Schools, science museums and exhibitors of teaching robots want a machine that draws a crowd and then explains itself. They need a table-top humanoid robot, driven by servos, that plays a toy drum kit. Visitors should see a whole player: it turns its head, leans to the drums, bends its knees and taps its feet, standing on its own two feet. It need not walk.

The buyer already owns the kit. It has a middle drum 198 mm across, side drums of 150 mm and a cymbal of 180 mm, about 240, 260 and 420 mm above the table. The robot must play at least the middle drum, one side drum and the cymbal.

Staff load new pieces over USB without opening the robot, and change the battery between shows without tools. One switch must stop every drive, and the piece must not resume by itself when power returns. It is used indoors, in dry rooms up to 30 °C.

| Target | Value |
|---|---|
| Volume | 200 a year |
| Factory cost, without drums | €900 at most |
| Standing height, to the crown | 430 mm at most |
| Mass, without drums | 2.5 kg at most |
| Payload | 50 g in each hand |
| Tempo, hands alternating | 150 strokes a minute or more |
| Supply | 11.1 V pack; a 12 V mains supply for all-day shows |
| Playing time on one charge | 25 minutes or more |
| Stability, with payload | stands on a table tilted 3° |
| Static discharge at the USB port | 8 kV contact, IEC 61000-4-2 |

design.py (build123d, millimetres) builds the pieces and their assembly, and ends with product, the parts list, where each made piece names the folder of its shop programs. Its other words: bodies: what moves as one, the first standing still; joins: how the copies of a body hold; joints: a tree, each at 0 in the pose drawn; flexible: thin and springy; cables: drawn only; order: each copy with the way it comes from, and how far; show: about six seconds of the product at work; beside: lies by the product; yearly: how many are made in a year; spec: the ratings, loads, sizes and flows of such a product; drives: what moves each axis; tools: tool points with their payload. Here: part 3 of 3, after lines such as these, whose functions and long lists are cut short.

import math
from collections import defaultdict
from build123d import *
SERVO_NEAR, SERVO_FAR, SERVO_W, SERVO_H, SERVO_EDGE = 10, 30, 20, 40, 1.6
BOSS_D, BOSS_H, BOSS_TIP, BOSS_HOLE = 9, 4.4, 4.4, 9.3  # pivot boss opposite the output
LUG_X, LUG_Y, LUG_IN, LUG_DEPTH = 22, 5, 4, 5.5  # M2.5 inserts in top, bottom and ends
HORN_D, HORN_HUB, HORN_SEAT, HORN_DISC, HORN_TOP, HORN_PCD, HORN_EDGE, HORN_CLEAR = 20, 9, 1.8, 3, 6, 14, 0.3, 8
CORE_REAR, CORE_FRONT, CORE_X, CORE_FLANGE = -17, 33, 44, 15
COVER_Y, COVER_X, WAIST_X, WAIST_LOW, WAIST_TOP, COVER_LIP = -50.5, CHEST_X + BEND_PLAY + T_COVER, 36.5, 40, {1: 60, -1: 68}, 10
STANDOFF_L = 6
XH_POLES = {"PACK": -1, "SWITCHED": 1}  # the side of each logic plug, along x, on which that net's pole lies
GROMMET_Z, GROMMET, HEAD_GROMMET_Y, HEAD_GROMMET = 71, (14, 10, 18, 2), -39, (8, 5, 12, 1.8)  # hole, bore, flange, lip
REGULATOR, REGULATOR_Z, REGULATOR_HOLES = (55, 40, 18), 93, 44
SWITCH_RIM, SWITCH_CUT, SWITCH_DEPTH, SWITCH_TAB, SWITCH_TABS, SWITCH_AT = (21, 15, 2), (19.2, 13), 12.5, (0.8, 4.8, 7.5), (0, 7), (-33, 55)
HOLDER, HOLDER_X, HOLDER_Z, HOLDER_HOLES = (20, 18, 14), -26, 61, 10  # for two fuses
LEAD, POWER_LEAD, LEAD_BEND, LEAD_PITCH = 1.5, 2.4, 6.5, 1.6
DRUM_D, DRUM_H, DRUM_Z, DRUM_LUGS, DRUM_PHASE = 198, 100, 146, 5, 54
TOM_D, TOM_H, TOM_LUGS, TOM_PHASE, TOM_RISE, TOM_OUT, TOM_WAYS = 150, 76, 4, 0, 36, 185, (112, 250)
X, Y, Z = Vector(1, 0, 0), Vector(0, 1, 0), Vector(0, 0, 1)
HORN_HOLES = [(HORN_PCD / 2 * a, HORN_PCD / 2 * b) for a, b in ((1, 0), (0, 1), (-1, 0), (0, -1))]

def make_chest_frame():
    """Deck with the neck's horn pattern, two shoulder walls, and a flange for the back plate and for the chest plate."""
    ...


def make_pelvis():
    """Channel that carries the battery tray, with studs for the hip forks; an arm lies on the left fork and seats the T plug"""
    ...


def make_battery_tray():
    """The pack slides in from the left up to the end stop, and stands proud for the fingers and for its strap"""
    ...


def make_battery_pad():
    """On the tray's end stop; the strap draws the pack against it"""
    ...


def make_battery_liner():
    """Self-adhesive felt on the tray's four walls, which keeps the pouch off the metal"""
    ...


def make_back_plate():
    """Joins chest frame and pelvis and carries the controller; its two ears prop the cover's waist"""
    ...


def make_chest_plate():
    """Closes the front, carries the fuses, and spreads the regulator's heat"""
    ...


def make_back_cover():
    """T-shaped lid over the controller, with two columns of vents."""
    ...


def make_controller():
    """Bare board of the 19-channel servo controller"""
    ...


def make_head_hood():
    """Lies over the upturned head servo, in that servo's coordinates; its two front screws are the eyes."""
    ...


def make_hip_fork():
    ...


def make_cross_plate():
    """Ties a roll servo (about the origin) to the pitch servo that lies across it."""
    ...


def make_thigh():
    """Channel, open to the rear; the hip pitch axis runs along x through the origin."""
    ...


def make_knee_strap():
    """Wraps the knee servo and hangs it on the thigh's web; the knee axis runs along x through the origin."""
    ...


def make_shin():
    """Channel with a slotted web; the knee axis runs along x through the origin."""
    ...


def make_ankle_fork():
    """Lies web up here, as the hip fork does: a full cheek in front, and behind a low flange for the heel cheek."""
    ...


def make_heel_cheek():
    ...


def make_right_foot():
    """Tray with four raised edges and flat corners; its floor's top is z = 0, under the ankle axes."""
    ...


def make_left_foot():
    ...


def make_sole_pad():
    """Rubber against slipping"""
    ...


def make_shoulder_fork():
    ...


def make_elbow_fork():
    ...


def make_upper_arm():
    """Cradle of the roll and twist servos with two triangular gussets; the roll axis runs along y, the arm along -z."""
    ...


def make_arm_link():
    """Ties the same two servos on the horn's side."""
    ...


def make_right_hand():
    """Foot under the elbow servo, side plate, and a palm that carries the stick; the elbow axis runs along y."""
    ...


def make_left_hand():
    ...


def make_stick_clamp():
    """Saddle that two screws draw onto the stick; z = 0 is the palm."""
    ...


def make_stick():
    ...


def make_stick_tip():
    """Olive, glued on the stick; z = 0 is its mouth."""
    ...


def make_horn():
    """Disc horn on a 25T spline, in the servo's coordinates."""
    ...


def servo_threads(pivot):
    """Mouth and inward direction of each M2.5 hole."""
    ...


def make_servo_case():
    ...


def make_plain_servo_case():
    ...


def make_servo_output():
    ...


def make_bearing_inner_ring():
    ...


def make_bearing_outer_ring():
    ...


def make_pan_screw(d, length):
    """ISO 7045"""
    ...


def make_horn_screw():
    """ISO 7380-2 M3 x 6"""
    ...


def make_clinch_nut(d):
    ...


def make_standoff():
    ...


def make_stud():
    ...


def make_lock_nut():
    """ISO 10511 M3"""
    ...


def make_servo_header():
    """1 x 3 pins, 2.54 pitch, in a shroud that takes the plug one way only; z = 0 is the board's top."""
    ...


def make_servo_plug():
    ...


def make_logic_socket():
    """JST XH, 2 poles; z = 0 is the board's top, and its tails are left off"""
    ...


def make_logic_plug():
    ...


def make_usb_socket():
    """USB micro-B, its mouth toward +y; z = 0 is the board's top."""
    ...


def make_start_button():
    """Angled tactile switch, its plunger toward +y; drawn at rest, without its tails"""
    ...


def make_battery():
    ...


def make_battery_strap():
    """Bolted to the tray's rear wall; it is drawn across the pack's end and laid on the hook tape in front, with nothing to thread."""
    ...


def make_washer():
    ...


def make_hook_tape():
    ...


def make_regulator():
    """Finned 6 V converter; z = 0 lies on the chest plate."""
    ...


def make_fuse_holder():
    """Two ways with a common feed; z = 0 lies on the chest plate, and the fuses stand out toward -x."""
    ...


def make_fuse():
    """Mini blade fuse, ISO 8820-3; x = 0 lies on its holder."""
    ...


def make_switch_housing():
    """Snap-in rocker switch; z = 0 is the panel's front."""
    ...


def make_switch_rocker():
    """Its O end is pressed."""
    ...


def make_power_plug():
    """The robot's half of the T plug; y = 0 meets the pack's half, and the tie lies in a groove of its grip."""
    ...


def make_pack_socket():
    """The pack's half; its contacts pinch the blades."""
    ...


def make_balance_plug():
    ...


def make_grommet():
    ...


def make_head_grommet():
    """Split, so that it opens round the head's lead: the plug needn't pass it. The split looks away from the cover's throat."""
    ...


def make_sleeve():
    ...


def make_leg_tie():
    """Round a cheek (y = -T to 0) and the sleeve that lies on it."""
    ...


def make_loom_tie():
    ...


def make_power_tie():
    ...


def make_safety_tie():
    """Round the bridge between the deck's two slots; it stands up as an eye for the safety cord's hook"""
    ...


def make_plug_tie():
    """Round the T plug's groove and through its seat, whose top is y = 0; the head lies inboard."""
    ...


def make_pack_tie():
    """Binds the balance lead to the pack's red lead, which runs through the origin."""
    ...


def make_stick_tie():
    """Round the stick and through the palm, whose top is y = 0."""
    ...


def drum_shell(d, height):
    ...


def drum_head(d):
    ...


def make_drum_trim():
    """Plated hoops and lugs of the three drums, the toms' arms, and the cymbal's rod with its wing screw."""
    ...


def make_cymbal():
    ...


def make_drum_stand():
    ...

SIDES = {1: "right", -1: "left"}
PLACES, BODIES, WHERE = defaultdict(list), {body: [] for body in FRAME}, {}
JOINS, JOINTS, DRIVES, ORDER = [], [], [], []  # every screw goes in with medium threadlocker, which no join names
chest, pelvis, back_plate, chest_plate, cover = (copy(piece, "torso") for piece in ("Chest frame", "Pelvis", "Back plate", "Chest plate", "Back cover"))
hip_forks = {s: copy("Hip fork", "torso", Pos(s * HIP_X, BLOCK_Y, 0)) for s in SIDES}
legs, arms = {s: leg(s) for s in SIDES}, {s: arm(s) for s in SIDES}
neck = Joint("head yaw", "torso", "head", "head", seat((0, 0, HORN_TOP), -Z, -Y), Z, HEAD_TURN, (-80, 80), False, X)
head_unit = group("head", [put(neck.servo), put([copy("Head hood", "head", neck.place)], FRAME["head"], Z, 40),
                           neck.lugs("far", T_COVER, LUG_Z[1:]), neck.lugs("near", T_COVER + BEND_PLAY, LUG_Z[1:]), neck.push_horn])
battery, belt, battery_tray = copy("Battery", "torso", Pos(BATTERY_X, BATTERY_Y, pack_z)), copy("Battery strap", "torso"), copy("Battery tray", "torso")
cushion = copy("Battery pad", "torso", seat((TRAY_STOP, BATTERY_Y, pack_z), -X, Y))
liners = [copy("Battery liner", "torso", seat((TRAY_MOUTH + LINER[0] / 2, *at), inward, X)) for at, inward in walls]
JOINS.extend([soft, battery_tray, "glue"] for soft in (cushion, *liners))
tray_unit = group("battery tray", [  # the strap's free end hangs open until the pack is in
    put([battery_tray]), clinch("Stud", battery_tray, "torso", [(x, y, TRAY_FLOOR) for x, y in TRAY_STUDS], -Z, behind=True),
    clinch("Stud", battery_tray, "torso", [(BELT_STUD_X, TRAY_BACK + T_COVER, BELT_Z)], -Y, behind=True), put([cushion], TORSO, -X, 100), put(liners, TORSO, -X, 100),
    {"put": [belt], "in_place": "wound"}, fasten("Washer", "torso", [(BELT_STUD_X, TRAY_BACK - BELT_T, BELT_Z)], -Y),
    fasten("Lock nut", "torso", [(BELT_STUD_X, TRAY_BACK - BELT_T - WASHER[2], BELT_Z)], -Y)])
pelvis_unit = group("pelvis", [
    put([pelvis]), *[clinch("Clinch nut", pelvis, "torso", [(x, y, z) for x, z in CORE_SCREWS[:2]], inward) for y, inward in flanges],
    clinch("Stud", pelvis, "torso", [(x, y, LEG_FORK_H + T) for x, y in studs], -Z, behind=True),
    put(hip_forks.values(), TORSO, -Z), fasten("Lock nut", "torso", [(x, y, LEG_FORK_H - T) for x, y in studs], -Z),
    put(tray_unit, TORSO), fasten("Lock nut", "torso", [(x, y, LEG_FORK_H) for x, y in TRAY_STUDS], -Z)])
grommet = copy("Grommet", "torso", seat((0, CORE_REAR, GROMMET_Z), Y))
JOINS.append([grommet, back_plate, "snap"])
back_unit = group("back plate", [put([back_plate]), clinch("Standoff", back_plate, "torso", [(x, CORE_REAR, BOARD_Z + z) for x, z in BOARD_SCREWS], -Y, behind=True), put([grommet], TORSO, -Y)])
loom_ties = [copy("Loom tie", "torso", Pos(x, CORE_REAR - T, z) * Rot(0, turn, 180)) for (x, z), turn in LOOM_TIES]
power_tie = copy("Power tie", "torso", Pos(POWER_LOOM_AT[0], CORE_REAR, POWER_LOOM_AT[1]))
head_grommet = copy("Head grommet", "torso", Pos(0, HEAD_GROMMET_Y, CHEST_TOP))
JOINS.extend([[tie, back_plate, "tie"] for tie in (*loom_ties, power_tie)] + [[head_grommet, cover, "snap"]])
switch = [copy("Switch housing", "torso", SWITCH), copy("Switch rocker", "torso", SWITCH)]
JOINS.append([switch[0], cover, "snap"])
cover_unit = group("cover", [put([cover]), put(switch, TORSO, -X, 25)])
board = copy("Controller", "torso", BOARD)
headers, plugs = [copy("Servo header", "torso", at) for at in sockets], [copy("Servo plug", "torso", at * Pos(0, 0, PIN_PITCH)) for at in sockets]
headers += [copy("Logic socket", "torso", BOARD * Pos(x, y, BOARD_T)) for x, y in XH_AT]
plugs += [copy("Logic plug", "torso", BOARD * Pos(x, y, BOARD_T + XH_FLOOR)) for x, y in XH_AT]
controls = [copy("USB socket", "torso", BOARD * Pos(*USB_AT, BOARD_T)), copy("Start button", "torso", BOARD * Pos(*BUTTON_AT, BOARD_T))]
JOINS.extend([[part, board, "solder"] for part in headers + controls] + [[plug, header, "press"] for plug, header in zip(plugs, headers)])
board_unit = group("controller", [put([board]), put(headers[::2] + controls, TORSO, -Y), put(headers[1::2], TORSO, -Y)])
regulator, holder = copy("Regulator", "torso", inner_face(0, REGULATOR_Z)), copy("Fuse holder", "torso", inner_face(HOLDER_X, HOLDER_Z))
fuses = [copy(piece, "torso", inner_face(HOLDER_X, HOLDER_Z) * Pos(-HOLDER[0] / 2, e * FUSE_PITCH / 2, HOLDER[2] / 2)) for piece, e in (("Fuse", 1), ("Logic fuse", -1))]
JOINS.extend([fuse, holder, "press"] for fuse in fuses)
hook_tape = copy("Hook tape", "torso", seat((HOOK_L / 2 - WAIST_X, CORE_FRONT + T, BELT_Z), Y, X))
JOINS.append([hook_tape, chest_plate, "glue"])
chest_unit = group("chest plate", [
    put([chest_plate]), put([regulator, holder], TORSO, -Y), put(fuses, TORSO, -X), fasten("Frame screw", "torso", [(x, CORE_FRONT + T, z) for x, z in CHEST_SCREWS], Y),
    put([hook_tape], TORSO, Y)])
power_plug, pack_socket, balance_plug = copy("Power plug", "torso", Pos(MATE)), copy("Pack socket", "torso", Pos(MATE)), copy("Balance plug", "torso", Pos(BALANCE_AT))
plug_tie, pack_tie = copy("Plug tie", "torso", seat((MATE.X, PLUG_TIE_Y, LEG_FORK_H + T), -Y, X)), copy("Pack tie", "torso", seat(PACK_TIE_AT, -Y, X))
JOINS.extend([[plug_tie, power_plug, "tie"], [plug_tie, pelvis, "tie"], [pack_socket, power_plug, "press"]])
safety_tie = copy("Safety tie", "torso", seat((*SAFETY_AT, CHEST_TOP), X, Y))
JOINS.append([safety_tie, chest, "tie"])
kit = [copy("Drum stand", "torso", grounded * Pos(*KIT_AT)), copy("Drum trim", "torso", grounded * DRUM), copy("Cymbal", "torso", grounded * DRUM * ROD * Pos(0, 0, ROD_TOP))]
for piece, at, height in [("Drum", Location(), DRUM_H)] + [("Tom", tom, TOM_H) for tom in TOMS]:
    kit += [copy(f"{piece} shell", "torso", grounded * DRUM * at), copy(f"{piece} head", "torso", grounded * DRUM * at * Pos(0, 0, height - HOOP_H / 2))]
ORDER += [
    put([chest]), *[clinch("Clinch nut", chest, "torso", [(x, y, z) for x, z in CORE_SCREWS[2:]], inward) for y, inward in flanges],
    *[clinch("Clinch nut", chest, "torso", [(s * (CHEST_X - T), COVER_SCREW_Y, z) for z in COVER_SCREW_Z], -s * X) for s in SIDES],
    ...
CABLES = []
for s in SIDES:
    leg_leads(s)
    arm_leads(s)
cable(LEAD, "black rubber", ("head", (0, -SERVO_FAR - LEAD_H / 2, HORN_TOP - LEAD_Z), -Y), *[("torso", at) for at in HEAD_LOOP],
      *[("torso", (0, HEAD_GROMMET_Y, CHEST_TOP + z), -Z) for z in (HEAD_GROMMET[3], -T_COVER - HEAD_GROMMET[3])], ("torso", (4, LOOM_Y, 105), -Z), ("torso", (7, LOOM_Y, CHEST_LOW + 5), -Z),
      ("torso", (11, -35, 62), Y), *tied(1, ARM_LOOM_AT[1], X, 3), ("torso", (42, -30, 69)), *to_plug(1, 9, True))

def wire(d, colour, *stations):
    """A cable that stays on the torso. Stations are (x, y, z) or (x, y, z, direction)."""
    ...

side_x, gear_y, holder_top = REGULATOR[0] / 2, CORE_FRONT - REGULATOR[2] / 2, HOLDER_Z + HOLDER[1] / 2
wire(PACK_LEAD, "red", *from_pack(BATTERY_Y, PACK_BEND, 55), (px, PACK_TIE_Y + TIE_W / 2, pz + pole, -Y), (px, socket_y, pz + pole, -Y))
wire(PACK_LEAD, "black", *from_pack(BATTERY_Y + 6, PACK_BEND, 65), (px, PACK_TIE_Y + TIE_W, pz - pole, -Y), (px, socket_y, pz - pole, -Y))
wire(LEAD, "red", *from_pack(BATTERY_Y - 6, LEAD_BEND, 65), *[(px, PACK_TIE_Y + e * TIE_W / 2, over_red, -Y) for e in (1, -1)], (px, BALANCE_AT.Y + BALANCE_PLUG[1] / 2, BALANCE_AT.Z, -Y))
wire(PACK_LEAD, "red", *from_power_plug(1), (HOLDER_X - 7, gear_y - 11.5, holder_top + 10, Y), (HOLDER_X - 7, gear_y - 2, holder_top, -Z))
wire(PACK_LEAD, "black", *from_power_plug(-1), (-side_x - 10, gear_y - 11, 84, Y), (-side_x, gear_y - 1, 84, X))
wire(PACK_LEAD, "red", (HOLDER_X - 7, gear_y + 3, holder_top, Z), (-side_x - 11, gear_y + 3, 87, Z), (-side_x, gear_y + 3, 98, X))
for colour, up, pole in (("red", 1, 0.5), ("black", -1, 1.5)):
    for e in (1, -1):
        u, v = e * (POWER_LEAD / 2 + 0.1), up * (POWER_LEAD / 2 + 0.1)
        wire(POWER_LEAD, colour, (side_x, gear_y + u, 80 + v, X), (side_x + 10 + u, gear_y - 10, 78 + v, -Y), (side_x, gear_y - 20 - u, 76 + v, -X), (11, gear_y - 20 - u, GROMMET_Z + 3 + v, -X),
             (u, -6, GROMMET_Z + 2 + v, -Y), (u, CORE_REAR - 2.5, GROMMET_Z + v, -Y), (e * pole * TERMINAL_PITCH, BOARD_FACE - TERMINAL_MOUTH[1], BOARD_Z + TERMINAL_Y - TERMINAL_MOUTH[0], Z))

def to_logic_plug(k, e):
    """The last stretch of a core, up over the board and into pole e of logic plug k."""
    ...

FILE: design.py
# The logic lead, from the small fuse and from the enable input, passes the grommet under that bundle; the switch lead lets the cover be lifted
starts = {1: [(HOLDER_X + HOLDER[0] / 2, gear_y, holder_top - 4, X), (-8, 22, GROMMET_Z - 1), (-6, 14, GROMMET_Z + 1), (-6, 3, GROMMET_Z, -Y), (-4, -8, GROMMET_Z - 0.3)],
          -1: [(-side_x, gear_y - 6, 76, -X), (-side_x - 6, gear_y - 12, 75, -Y), (-side_x, gear_y - 18, 73, X), (-13, 2, GROMMET_Z), (-6, -8, GROMMET_Z - 0.3)]}
for (e, start), net, tab in zip(starts.items(), ("PACK", "SWITCHED"), SWITCH_TABS):
    x, under = e * LEAD_PITCH / 2, GROMMET_Z - POWER_LEAD - LEAD / 2 - 0.3
    wire(LEAD, "red", *start, (x, CORE_REAR, under, -Y), (x, CORE_REAR - 5, under, -Y), (8 - x, -36, 72 + 2 * e * LEAD_PITCH), *to_logic_plug(0, XH_POLES[net]))
    wire(LEAD, "red", (SWITCH_DEPTH + SWITCH_TAB[2] - WAIST_X, SWITCH_AT[0] + tab, SWITCH_AT[1], X), (x - 3, -37 - 2 * e, 56), (x + 2, -44, 64), *to_logic_plug(1, e))

# ---------------------------------------------------------------- one bar on the drums, and a crash on the cymbal
ARM_AXES, LEG_AXES = ("shoulder pitch", "shoulder roll", "arm twist", "elbow"), ("hip roll", "hip pitch", "knee", "ankle pitch", "ankle roll")
REST, FLAT = (0, 0, 0, 0), (0, 0, 0, 0, 0)
ON_DRUM, OVER_DRUM, ON_TOM, OVER_TOM = (-15, -9, 81, 37.5), (-15, -9, 81, -5), (3, -38, 60, -28.45), (8, -38, 60, -68)
UNDER_RIM, OVER_RIM, OVER_CYMBAL, ON_CYMBAL = (0, 10, 10, 0), (16, 10, 0, 0), (22, -16, 11, -6), (2.3, -16, 11, -6)
# One foot at a time rocks on its toe or its outer edge, which stays on the table and goes on bearing weight
ON_TOE = [FLAT, (0, 4.3, 8, 3.1, 0), (0, 8.9, 16, 5.2, 0), (0, 13.9, 24, 6.2, 0), (0, 19.4, 32, 5.7, 0.1)]
ON_EDGE = [FLAT, (0.2, 3.6, 7, 3.4, 0.9), (0.5, 7.1, 14, 6.9, 2.8), (1.2, 10.6, 21, 10.4, 6.1), (2.2, 14.2, 28, 13.9, 10.9)]
BEATS = [  # seconds, right arm, left arm, head, and the side whose foot rocks
    (0, REST, REST, 0, {}), (0.8, OVER_DRUM, OVER_TOM, -35, {-1: ON_TOE}), (0.36, ON_DRUM, OVER_TOM, -35, {}), (0.36, OVER_DRUM, ON_TOM, 0, {1: ON_TOE}),
    (0.36, ON_DRUM, OVER_TOM, 0, {}), (0.36, OVER_DRUM, ON_TOM, 45, {-1: ON_EDGE}), (0.36, ON_DRUM, OVER_TOM, 45, {}), (0.36, OVER_DRUM, OVER_TOM, 0, {1: ON_EDGE}),
    (0.36, ON_DRUM, ON_TOM, 0, {}), (0.36, OVER_DRUM, OVER_TOM, 45, {}), (0.6, UNDER_RIM, ON_TOM, 0, {}), (0.36, OVER_RIM, OVER_TOM, -45, {}),
    (0.36, OVER_CYMBAL, OVER_TOM, -45, {}), (0.36, ON_CYMBAL, ON_TOM, -45, {}), (0.36, OVER_CYMBAL, OVER_TOM, -45, {}), (0.48, OVER_RIM, REST, 0, {}),
    (0.36, UNDER_RIM, REST, 0, {}), (0.36, REST, REST, 0, {})]


def beat(before, after):
    """The moves from one beat to the next; where a foot rocks, it goes through its stages."""
    stages = len(ON_TOE) - 1 if before[4] or after[4] else 1
    for k in range(1, stages + 1):
        share = (1 - math.cos(math.pi * k / stages)) / 2
        mix = lambda a, b: round(a + share * (b - a), 2)
        move = {"head yaw": mix(before[3], after[3])}
        for (s, side), start, end in zip(SIDES.items(), before[1:3], after[1:3]):
            foot = after[4][s][k] if s in after[4] else before[4][s][stages - k] if s in before[4] else FLAT
            move |= {f"{side} {axis}": angle for axis, angle in zip(ARM_AXES + LEG_AXES, (*map(mix, start, end), *foot))}
        yield {"move": move, "seconds": after[0] / stages, "steady": stages > 1}


SHOW = [move for pair in zip(BEATS, BEATS[1:]) for move in beat(*pair)]

if __name__ == "__main__":
    def all_of(piece, shape):
        return [place * shape for place in PLACES[piece]]

    assembly = Compound(children=[
        *all_of("Chest frame", make_chest_frame()),  # Chest frame
        *all_of("Pelvis", make_pelvis()),  # Pelvis
        *all_of("Battery tray", make_battery_tray()),  # Battery tray
        *all_of("Battery pad", make_battery_pad()),  # Battery pad
        *all_of("Battery liner", make_battery_liner()),  # Battery liner
        *all_of("Back plate", make_back_plate()),  # Back plate
        *all_of("Chest plate", make_chest_plate()),  # Chest plate
        *all_of("Back cover", make_back_cover()),  # Back cover
        *all_of("Controller", make_controller()),  # Controller
        *all_of("Head hood", make_head_hood()),  # Head hood
        *all_of("Hip fork", make_hip_fork()),  # Hip fork
        *all_of("Cross plate", make_cross_plate()),  # Cross plate
        *all_of("Thigh", make_thigh()),  # Thigh
        *all_of("Knee strap", make_knee_strap()),  # Knee strap
        *all_of("Shin", make_shin()),  # Shin
        *all_of("Ankle fork", make_ankle_fork()),  # Ankle fork
        *all_of("Heel cheek", make_heel_cheek()),  # Heel cheek
        *all_of("Right foot", make_right_foot()),  # Right foot
        *all_of("Left foot", make_left_foot()),  # Left foot
        *all_of("Sole pad", make_sole_pad()),  # Sole pad
        *all_of("Shoulder fork", make_shoulder_fork()),  # Shoulder fork
        *all_of("Upper arm", make_upper_arm()),  # Upper arm
        *all_of("Arm link", make_arm_link()),  # Arm link
        *all_of("Elbow fork", make_elbow_fork()),  # Elbow fork
        *all_of("Right hand", make_right_hand()),  # Right hand
        *all_of("Left hand", make_left_hand()),  # Left hand
        *all_of("Stick clamp", make_stick_clamp()),  # Stick clamp
        *all_of("Stick", make_stick()),  # Stick
        *all_of("Stick tip", make_stick_tip()),  # Stick tip
        *all_of("Horn", make_horn()),  # Horn
        *all_of("Servo case", make_servo_case()),  # Servo case
        *all_of("Servo output", make_servo_output()),  # Servo output
        *all_of("Plain servo case", make_plain_servo_case()),  # Plain servo case
        *all_of("Plain servo output", make_servo_output()),  # Plain servo output
        *all_of("Bearing outer ring", make_bearing_outer_ring()),  # Bearing outer ring
        *all_of("Bearing inner ring", make_bearing_inner_ring()),  # Bearing inner ring
        *all_of("Horn screw", make_horn_screw()),  # Horn screw
        *all_of("Disc screw", make_pan_screw(2, 5)),  # Disc screw
        *all_of("Case screw", make_pan_screw(2.5, 6)),  # Case screw
        *all_of("Black case screw", make_pan_screw(2.5, 6)),  # Black case screw
        *all_of("Clamp screw", make_pan_screw(2.5, 12)),  # Clamp screw
        *all_of("Frame screw", make_pan_screw(3, 6)),  # Frame screw
        *all_of("Cover screw", make_pan_screw(3, 6)),  # Cover screw
        *all_of("Pivot screw", make_pan_screw(3, 8)),  # Pivot screw
        *all_of("Clinch nut", make_clinch_nut(3)),  # Clinch nut
        *all_of("Small clinch nut", make_clinch_nut(2.5)),  # Small clinch nut
        *all_of("Standoff", make_standoff()),  # Standoff
        *all_of("Stud", make_stud()),  # Stud
        *all_of("Lock nut", make_lock_nut()),  # Lock nut

        *all_of("Servo header", make_servo_header()),  # Servo header
        *all_of("Servo plug", make_servo_plug()),  # Servo plug
        *all_of("Logic socket", make_logic_socket()),  # Logic socket
        *all_of("Logic plug", make_logic_plug()),  # Logic plug
        *all_of("USB socket", make_usb_socket()),  # USB socket
        *all_of("Start button", make_start_button()),  # Start button
        *all_of("Battery", make_battery()),  # Battery
        *all_of("Battery strap", make_battery_strap()),  # Battery strap
        *all_of("Hook tape", make_hook_tape()),  # Hook tape
        *all_of("Washer", make_washer()),  # Washer
        *all_of("Regulator", make_regulator()),  # Regulator
        *all_of("Fuse holder", make_fuse_holder()),  # Fuse holder
        *all_of("Fuse", make_fuse()),  # Fuse
        *all_of("Logic fuse", make_fuse()),  # Logic fuse
        *all_of("Switch housing", make_switch_housing()),  # Switch housing
        *all_of("Switch rocker", make_switch_rocker()),  # Switch rocker
        *all_of("Power plug", make_power_plug()),  # Power plug
        *all_of("Pack socket", make_pack_socket()),  # Pack socket
        *all_of("Balance plug", make_balance_plug()),  # Balance plug
        *all_of("Grommet", make_grommet()),  # Grommet
        *all_of("Head grommet", make_head_grommet()),  # Head grommet
        *all_of("Loom tie", make_loom_tie()),  # Loom tie
        *all_of("Power tie", make_power_tie()),  # Power tie
        *all_of("Plug tie", make_plug_tie()),  # Plug tie
        *all_of("Pack tie", make_pack_tie()),  # Pack tie
        *all_of("Safety tie", make_safety_tie()),  # Safety tie
        *all_of("Sleeve", make_sleeve()),  # Sleeve
        *all_of("Leg tie", make_leg_tie()),  # Leg tie
        *all_of("Stick tie", make_stick_tie()),  # Stick tie
        *all_of("Drum stand", make_drum_stand()),  # Drum stand
        *all_of("Drum trim", make_drum_trim()),  # Drum trim
        *all_of("Cymbal", make_cymbal()),  # Cymbal
        *all_of("Drum shell", drum_shell(DRUM_D, DRUM_H)),  # Drum shell
        *all_of("Drum head", drum_head(DRUM_D)),  # Drum head
        *all_of("Tom shell", drum_shell(TOM_D, TOM_H)),  # Tom shell
        *all_of("Tom head", drum_head(TOM_D)),  # Tom head
    ])

GOLD, BLACK, ALLOY = "#d9941a anodised aluminium", "#1b1b1d anodised aluminium", "aluminium 5052-H32"
SERVO = "digital servo 40 x 20 x 40, metal gears, brass thread inserts, pivot boss, stall cut-out 3 s, 180 deg, 6 V 2 A, 1.47 N m"
PLAIN_SERVO = "digital servo 40 x 20 x 40, metal gears, brass thread inserts, stall cut-out 3 s, 180 deg, 6 V 2 A, 1.47 N m"
BEARING, SWITCH_NAME, KIT = "flanged ball bearing F693ZZ 3 x 8 x 4", "rectangular rocker switch 21 x 15, cut-out 19.2 x 13, 1-pole, 6 A", "toy drum kit with cymbal and stand"


def made(name, finish=GOLD, material=ALLOY, **more):
    return {name: {"folder": name.lower().replace(" ", "_"), "material": material, "finish": finish, **more}}


def thread(d, start, end, male=False):
    return {"male": male, "d": d, "pitch": {2: 0.4, 2.5: 0.45, 3: 0.5}[d], "from": list(start), "to": list(end)}


def servo_pieces(kind, name, pivot):
    threads = [thread(2.5, at, at + LUG_DEPTH * inward) for at, inward in servo_threads(pivot)]
    threads += [thread(3, (0, 0, -SERVO_H - BOSS_H), (0, 0, LUG_DEPTH - SERVO_H - BOSS_H))] * pivot
    return {f"{kind} case": {"bought": name, "material": "PA6-GF30", "finish": "black plastic", "grams": 56, "threads": threads},
            f"{kind} output": {"bought": name, "material": "steel", "finish": "steel", "grams": 3, "threads": [thread(3, (0, 0, HORN_TOP - 0.2), (0, 0, HORN_TOP - 8))]}}


def kit_piece(finish, grams):
    return {"bought": KIT, "material": "PS", "finish": finish, "grams": grams, "prop": True}


product = {
    "name": "Servo humanoid drummer",
    "yearly": 200,
    "pieces": {
        **made("Chest frame"), **made("Chest plate"), **made("Back cover"), **made("Back plate", BLACK), **made("Pelvis", BLACK), **made("Battery tray", BLACK), **made("Head hood", BLACK),
        **made("Hip fork"), **made("Cross plate", BLACK), **made("Thigh"), **made("Knee strap"), **made("Shin"), **made("Ankle fork"), **made("Heel cheek"),
        **made("Right foot"), **made("Left foot"), **made("Sole pad", "black rubber", "rubber"), **made("Battery pad", "black foam", "foam"), **made("Battery liner", "black felt", "felt"),
        **made("Shoulder fork"), **made("Upper arm"), **made("Arm link", BLACK), **made("Elbow fork"), **made("Right hand"), **made("Left hand"),
        **made("Stick clamp", GOLD, "aluminium 6061-T6"), **made("Stick", "#e8902a paint", "beech"), **made("Stick tip", "#e8902a paint", "beech"),
        **made("Controller", "green", "FR4"),
        **servo_pieces("Servo", SERVO, True), **servo_pieces("Plain servo", PLAIN_SERVO, False),
        "Horn": {"bought": "25T aluminium disc horn, 20 mm, centring collar, four M2 holes on a 14 mm circle", "material": "aluminium", "finish": "aluminium", "grams": 2.5,
                 "threads": [thread(2, (x, y, HORN_TOP), (x, y, HORN_DISC)) for x, y in HORN_HOLES]},
        "Bearing outer ring": {"bought": BEARING, "material": "steel", "finish": "steel", "grams": 0.7},
        "Bearing inner ring": {"bought": BEARING, "material": "steel", "finish": "steel", "grams": 0.2},
        "Horn screw": {"bought": "flanged button head socket screw ISO 7380-2 M3 x 6", "material": "steel", "finish": "zinc steel", "grams": 0.6, "threads": [thread(3, (0, 0, 0), (0, 0, -6), True)]},
        "Disc screw": {"bought": "ISO7045 M2x5"},
        "Case screw": {"bought": "ISO7045 M2.5x6"},
        "Black case screw": {"bought": "ISO7045 M2.5x6", "finish": "blackened steel"},
        "Clamp screw": {"bought": "ISO7045 M2.5x12"},
        "Frame screw": {"bought": "ISO7045 M3x6"},
        "Cover screw": {"bought": "ISO7045 M3x6", "finish": "blackened steel"},
        "Pivot screw": {"bought": "ISO7045 M3x8"},
        "Clinch nut": {"bought": "CLINCH M3"},
        "Small clinch nut": {"bought": "CLINCH M2.5"},
        "Standoff": {"bought": f"STANDOFF M3x{STANDOFF_L}"},
        "Stud": {"bought": "STUD M3x8"},
        "Lock nut": {"bought": "ISO10511 M3"},
        "Servo header": {"bought": "shrouded pin header 1x3, keyed for a JR servo plug, 2.54 mm pitch, 3 A", "material": "brass", "finish": "black plastic", "grams": 0.4},
        "Servo plug": {"bought": "JR servo plug, 3 poles, 2.54 mm pitch, 3 A", "material": "PA6", "finish": "black plastic", "grams": 0.4},
        "Logic socket": {"bought": "keyed pin header JST XH, 2 poles, 3 A", "material": "brass", "finish": "white plastic", "grams": 0.3},
        "Logic plug": {"bought": "keyed plug JST XH, 2 poles, 3 A", "material": "PA6", "finish": "white plastic", "grams": 0.2},
        "USB socket": {"bought": "USB micro-B socket for boards, through-hole shell", "material": "brass", "finish": "steel", "grams": 0.3},
        "Start button": {"bought": "tactile switch 6 x 6, angled, through-hole, long plunger, 1.6 N", "material": "brass", "finish": "black plastic", "grams": 0.5},
        "Battery": {"bought": "lithium polymer battery pack 11.1 V 1500 mAh 25C with 30 A protection board and thermistor", "material": "PVC", "finish": "black plastic", "grams": 125},
        "Battery strap": {"bought": "hook-and-loop strap 10 x 130, punched for M3", "material": "nylon webbing", "finish": "black fabric", "grams": 1, "flexible": True},
        "Hook tape": {"bought": "self-adhesive hook tape 10 x 40", "material": "nylon webbing", "finish": "black fabric", "grams": 0.3},
        "Safety tie": {"bought": "cable tie 4.8 x 200, nylon, 220 N", "material": "pa66", "finish": "black plastic", "grams": 0.4, "flexible": True},
        "Washer": {"bought": "ISO7089 M3"},
        "Regulator": {"bought": "step-down regulator module 11.1 V to 6 V, 25 A, 50 A peak, with enable input, off when open", "material": "aluminium", "finish": BLACK, "grams": 74,
                      "threads": [thread(3, (e * REGULATOR_HOLES / 2, 0, 0), (e * REGULATOR_HOLES / 2, 0, LUG_DEPTH)) for e in (1, -1)]},
        "Fuse holder": {"bought": "holder for two mini blade fuses, common feed, 30 A", "material": "PA6", "finish": "black plastic", "grams": 9,
                        "threads": [thread(3, (e * HOLDER_HOLES / 2, 0, 0), (e * HOLDER_HOLES / 2, 0, LUG_DEPTH)) for e in (1, -1)]},
        "Fuse": {"bought": "mini blade fuse 25 A 32 V", "material": "PA6", "finish": "white plastic", "grams": 0.5},
        "Logic fuse": {"bought": "mini blade fuse 2 A 32 V", "material": "PA6", "finish": "grey plastic", "grams": 0.5},
        "Switch housing": {"bought": SWITCH_NAME, "material": "pa66", "finish": "black plastic", "grams": 2.8},
        "Switch rocker": {"bought": SWITCH_NAME, "material": "pa66", "finish": "black plastic", "grams": 0.9},
        "Power plug": {"bought": "keyed T plug, 2 poles, 25 A", "material": "PA6", "finish": "#c01828 plastic", "grams": 2},
        "Pack socket": {"bought": "keyed T socket, 2 poles, 25 A", "material": "PA6", "finish": "#c01828 plastic", "grams": 2},
        "Balance plug": {"bought": "keyed balance plug XH, 4 poles", "material": "PA6", "finish": "white plastic", "grams": 0.4},
        "Grommet": {"bought": "rubber grommet for a 14 mm hole, 14 x 10, 1.5 mm panel", "material": "rubber", "finish": "black rubber", "grams": 1},
        "Head grommet": {"bought": "split rubber grommet for an 8 mm hole, 8 x 5, 1 mm panel", "material": "rubber", "finish": "black rubber", "grams": 0.5},
        **{f"{tie} tie": {"bought": "cable tie 2.5 x 100, nylon, 80 N", "material": "pa66", "finish": "black plastic", "grams": 0.2, "flexible": True} for tie in ("Loom", "Power", "Plug", "Pack")},
        "Sleeve": {"bought": "braided cable sleeve 6 mm", "material": "PET", "finish": "black plastic", "grams": 0.3, "flexible": True},
        "Leg tie": {"bought": "cable tie 2.5 x 100, nylon, 80 N", "material": "pa66", "finish": "black plastic", "grams": 0.3, "flexible": True},
        "Stick tie": {"bought": "cable tie 2.5 x 100, nylon, 80 N", "material": "pa66", "finish": "#d8e030 plastic", "grams": 0.2, "flexible": True},
        "Drum stand": kit_piece("black plastic", 130), "Drum trim": kit_piece("chrome", 170), "Cymbal": kit_piece("chrome", 30),
        "Drum shell": kit_piece("#b8401e plastic", 150), "Drum head": kit_piece("white plastic", 20),
        "Tom shell": kit_piece("#b8401e plastic", 85), "Tom head": kit_piece("white plastic", 12),
    },
    "bodies": BODIES,
    "joins": JOINS,
    "joints": JOINTS,
    "drives": DRIVES,
    "tools": [{"on": arms[s][4], "at": arms[s][3], "payload_kg": 0.05} for s in SIDES],
    "beside": kit,
    "cables": CABLES,
    "order": ORDER,
    "show": SHOW,
    "spec": {"grams": 2100, "volts": 11.1},
}
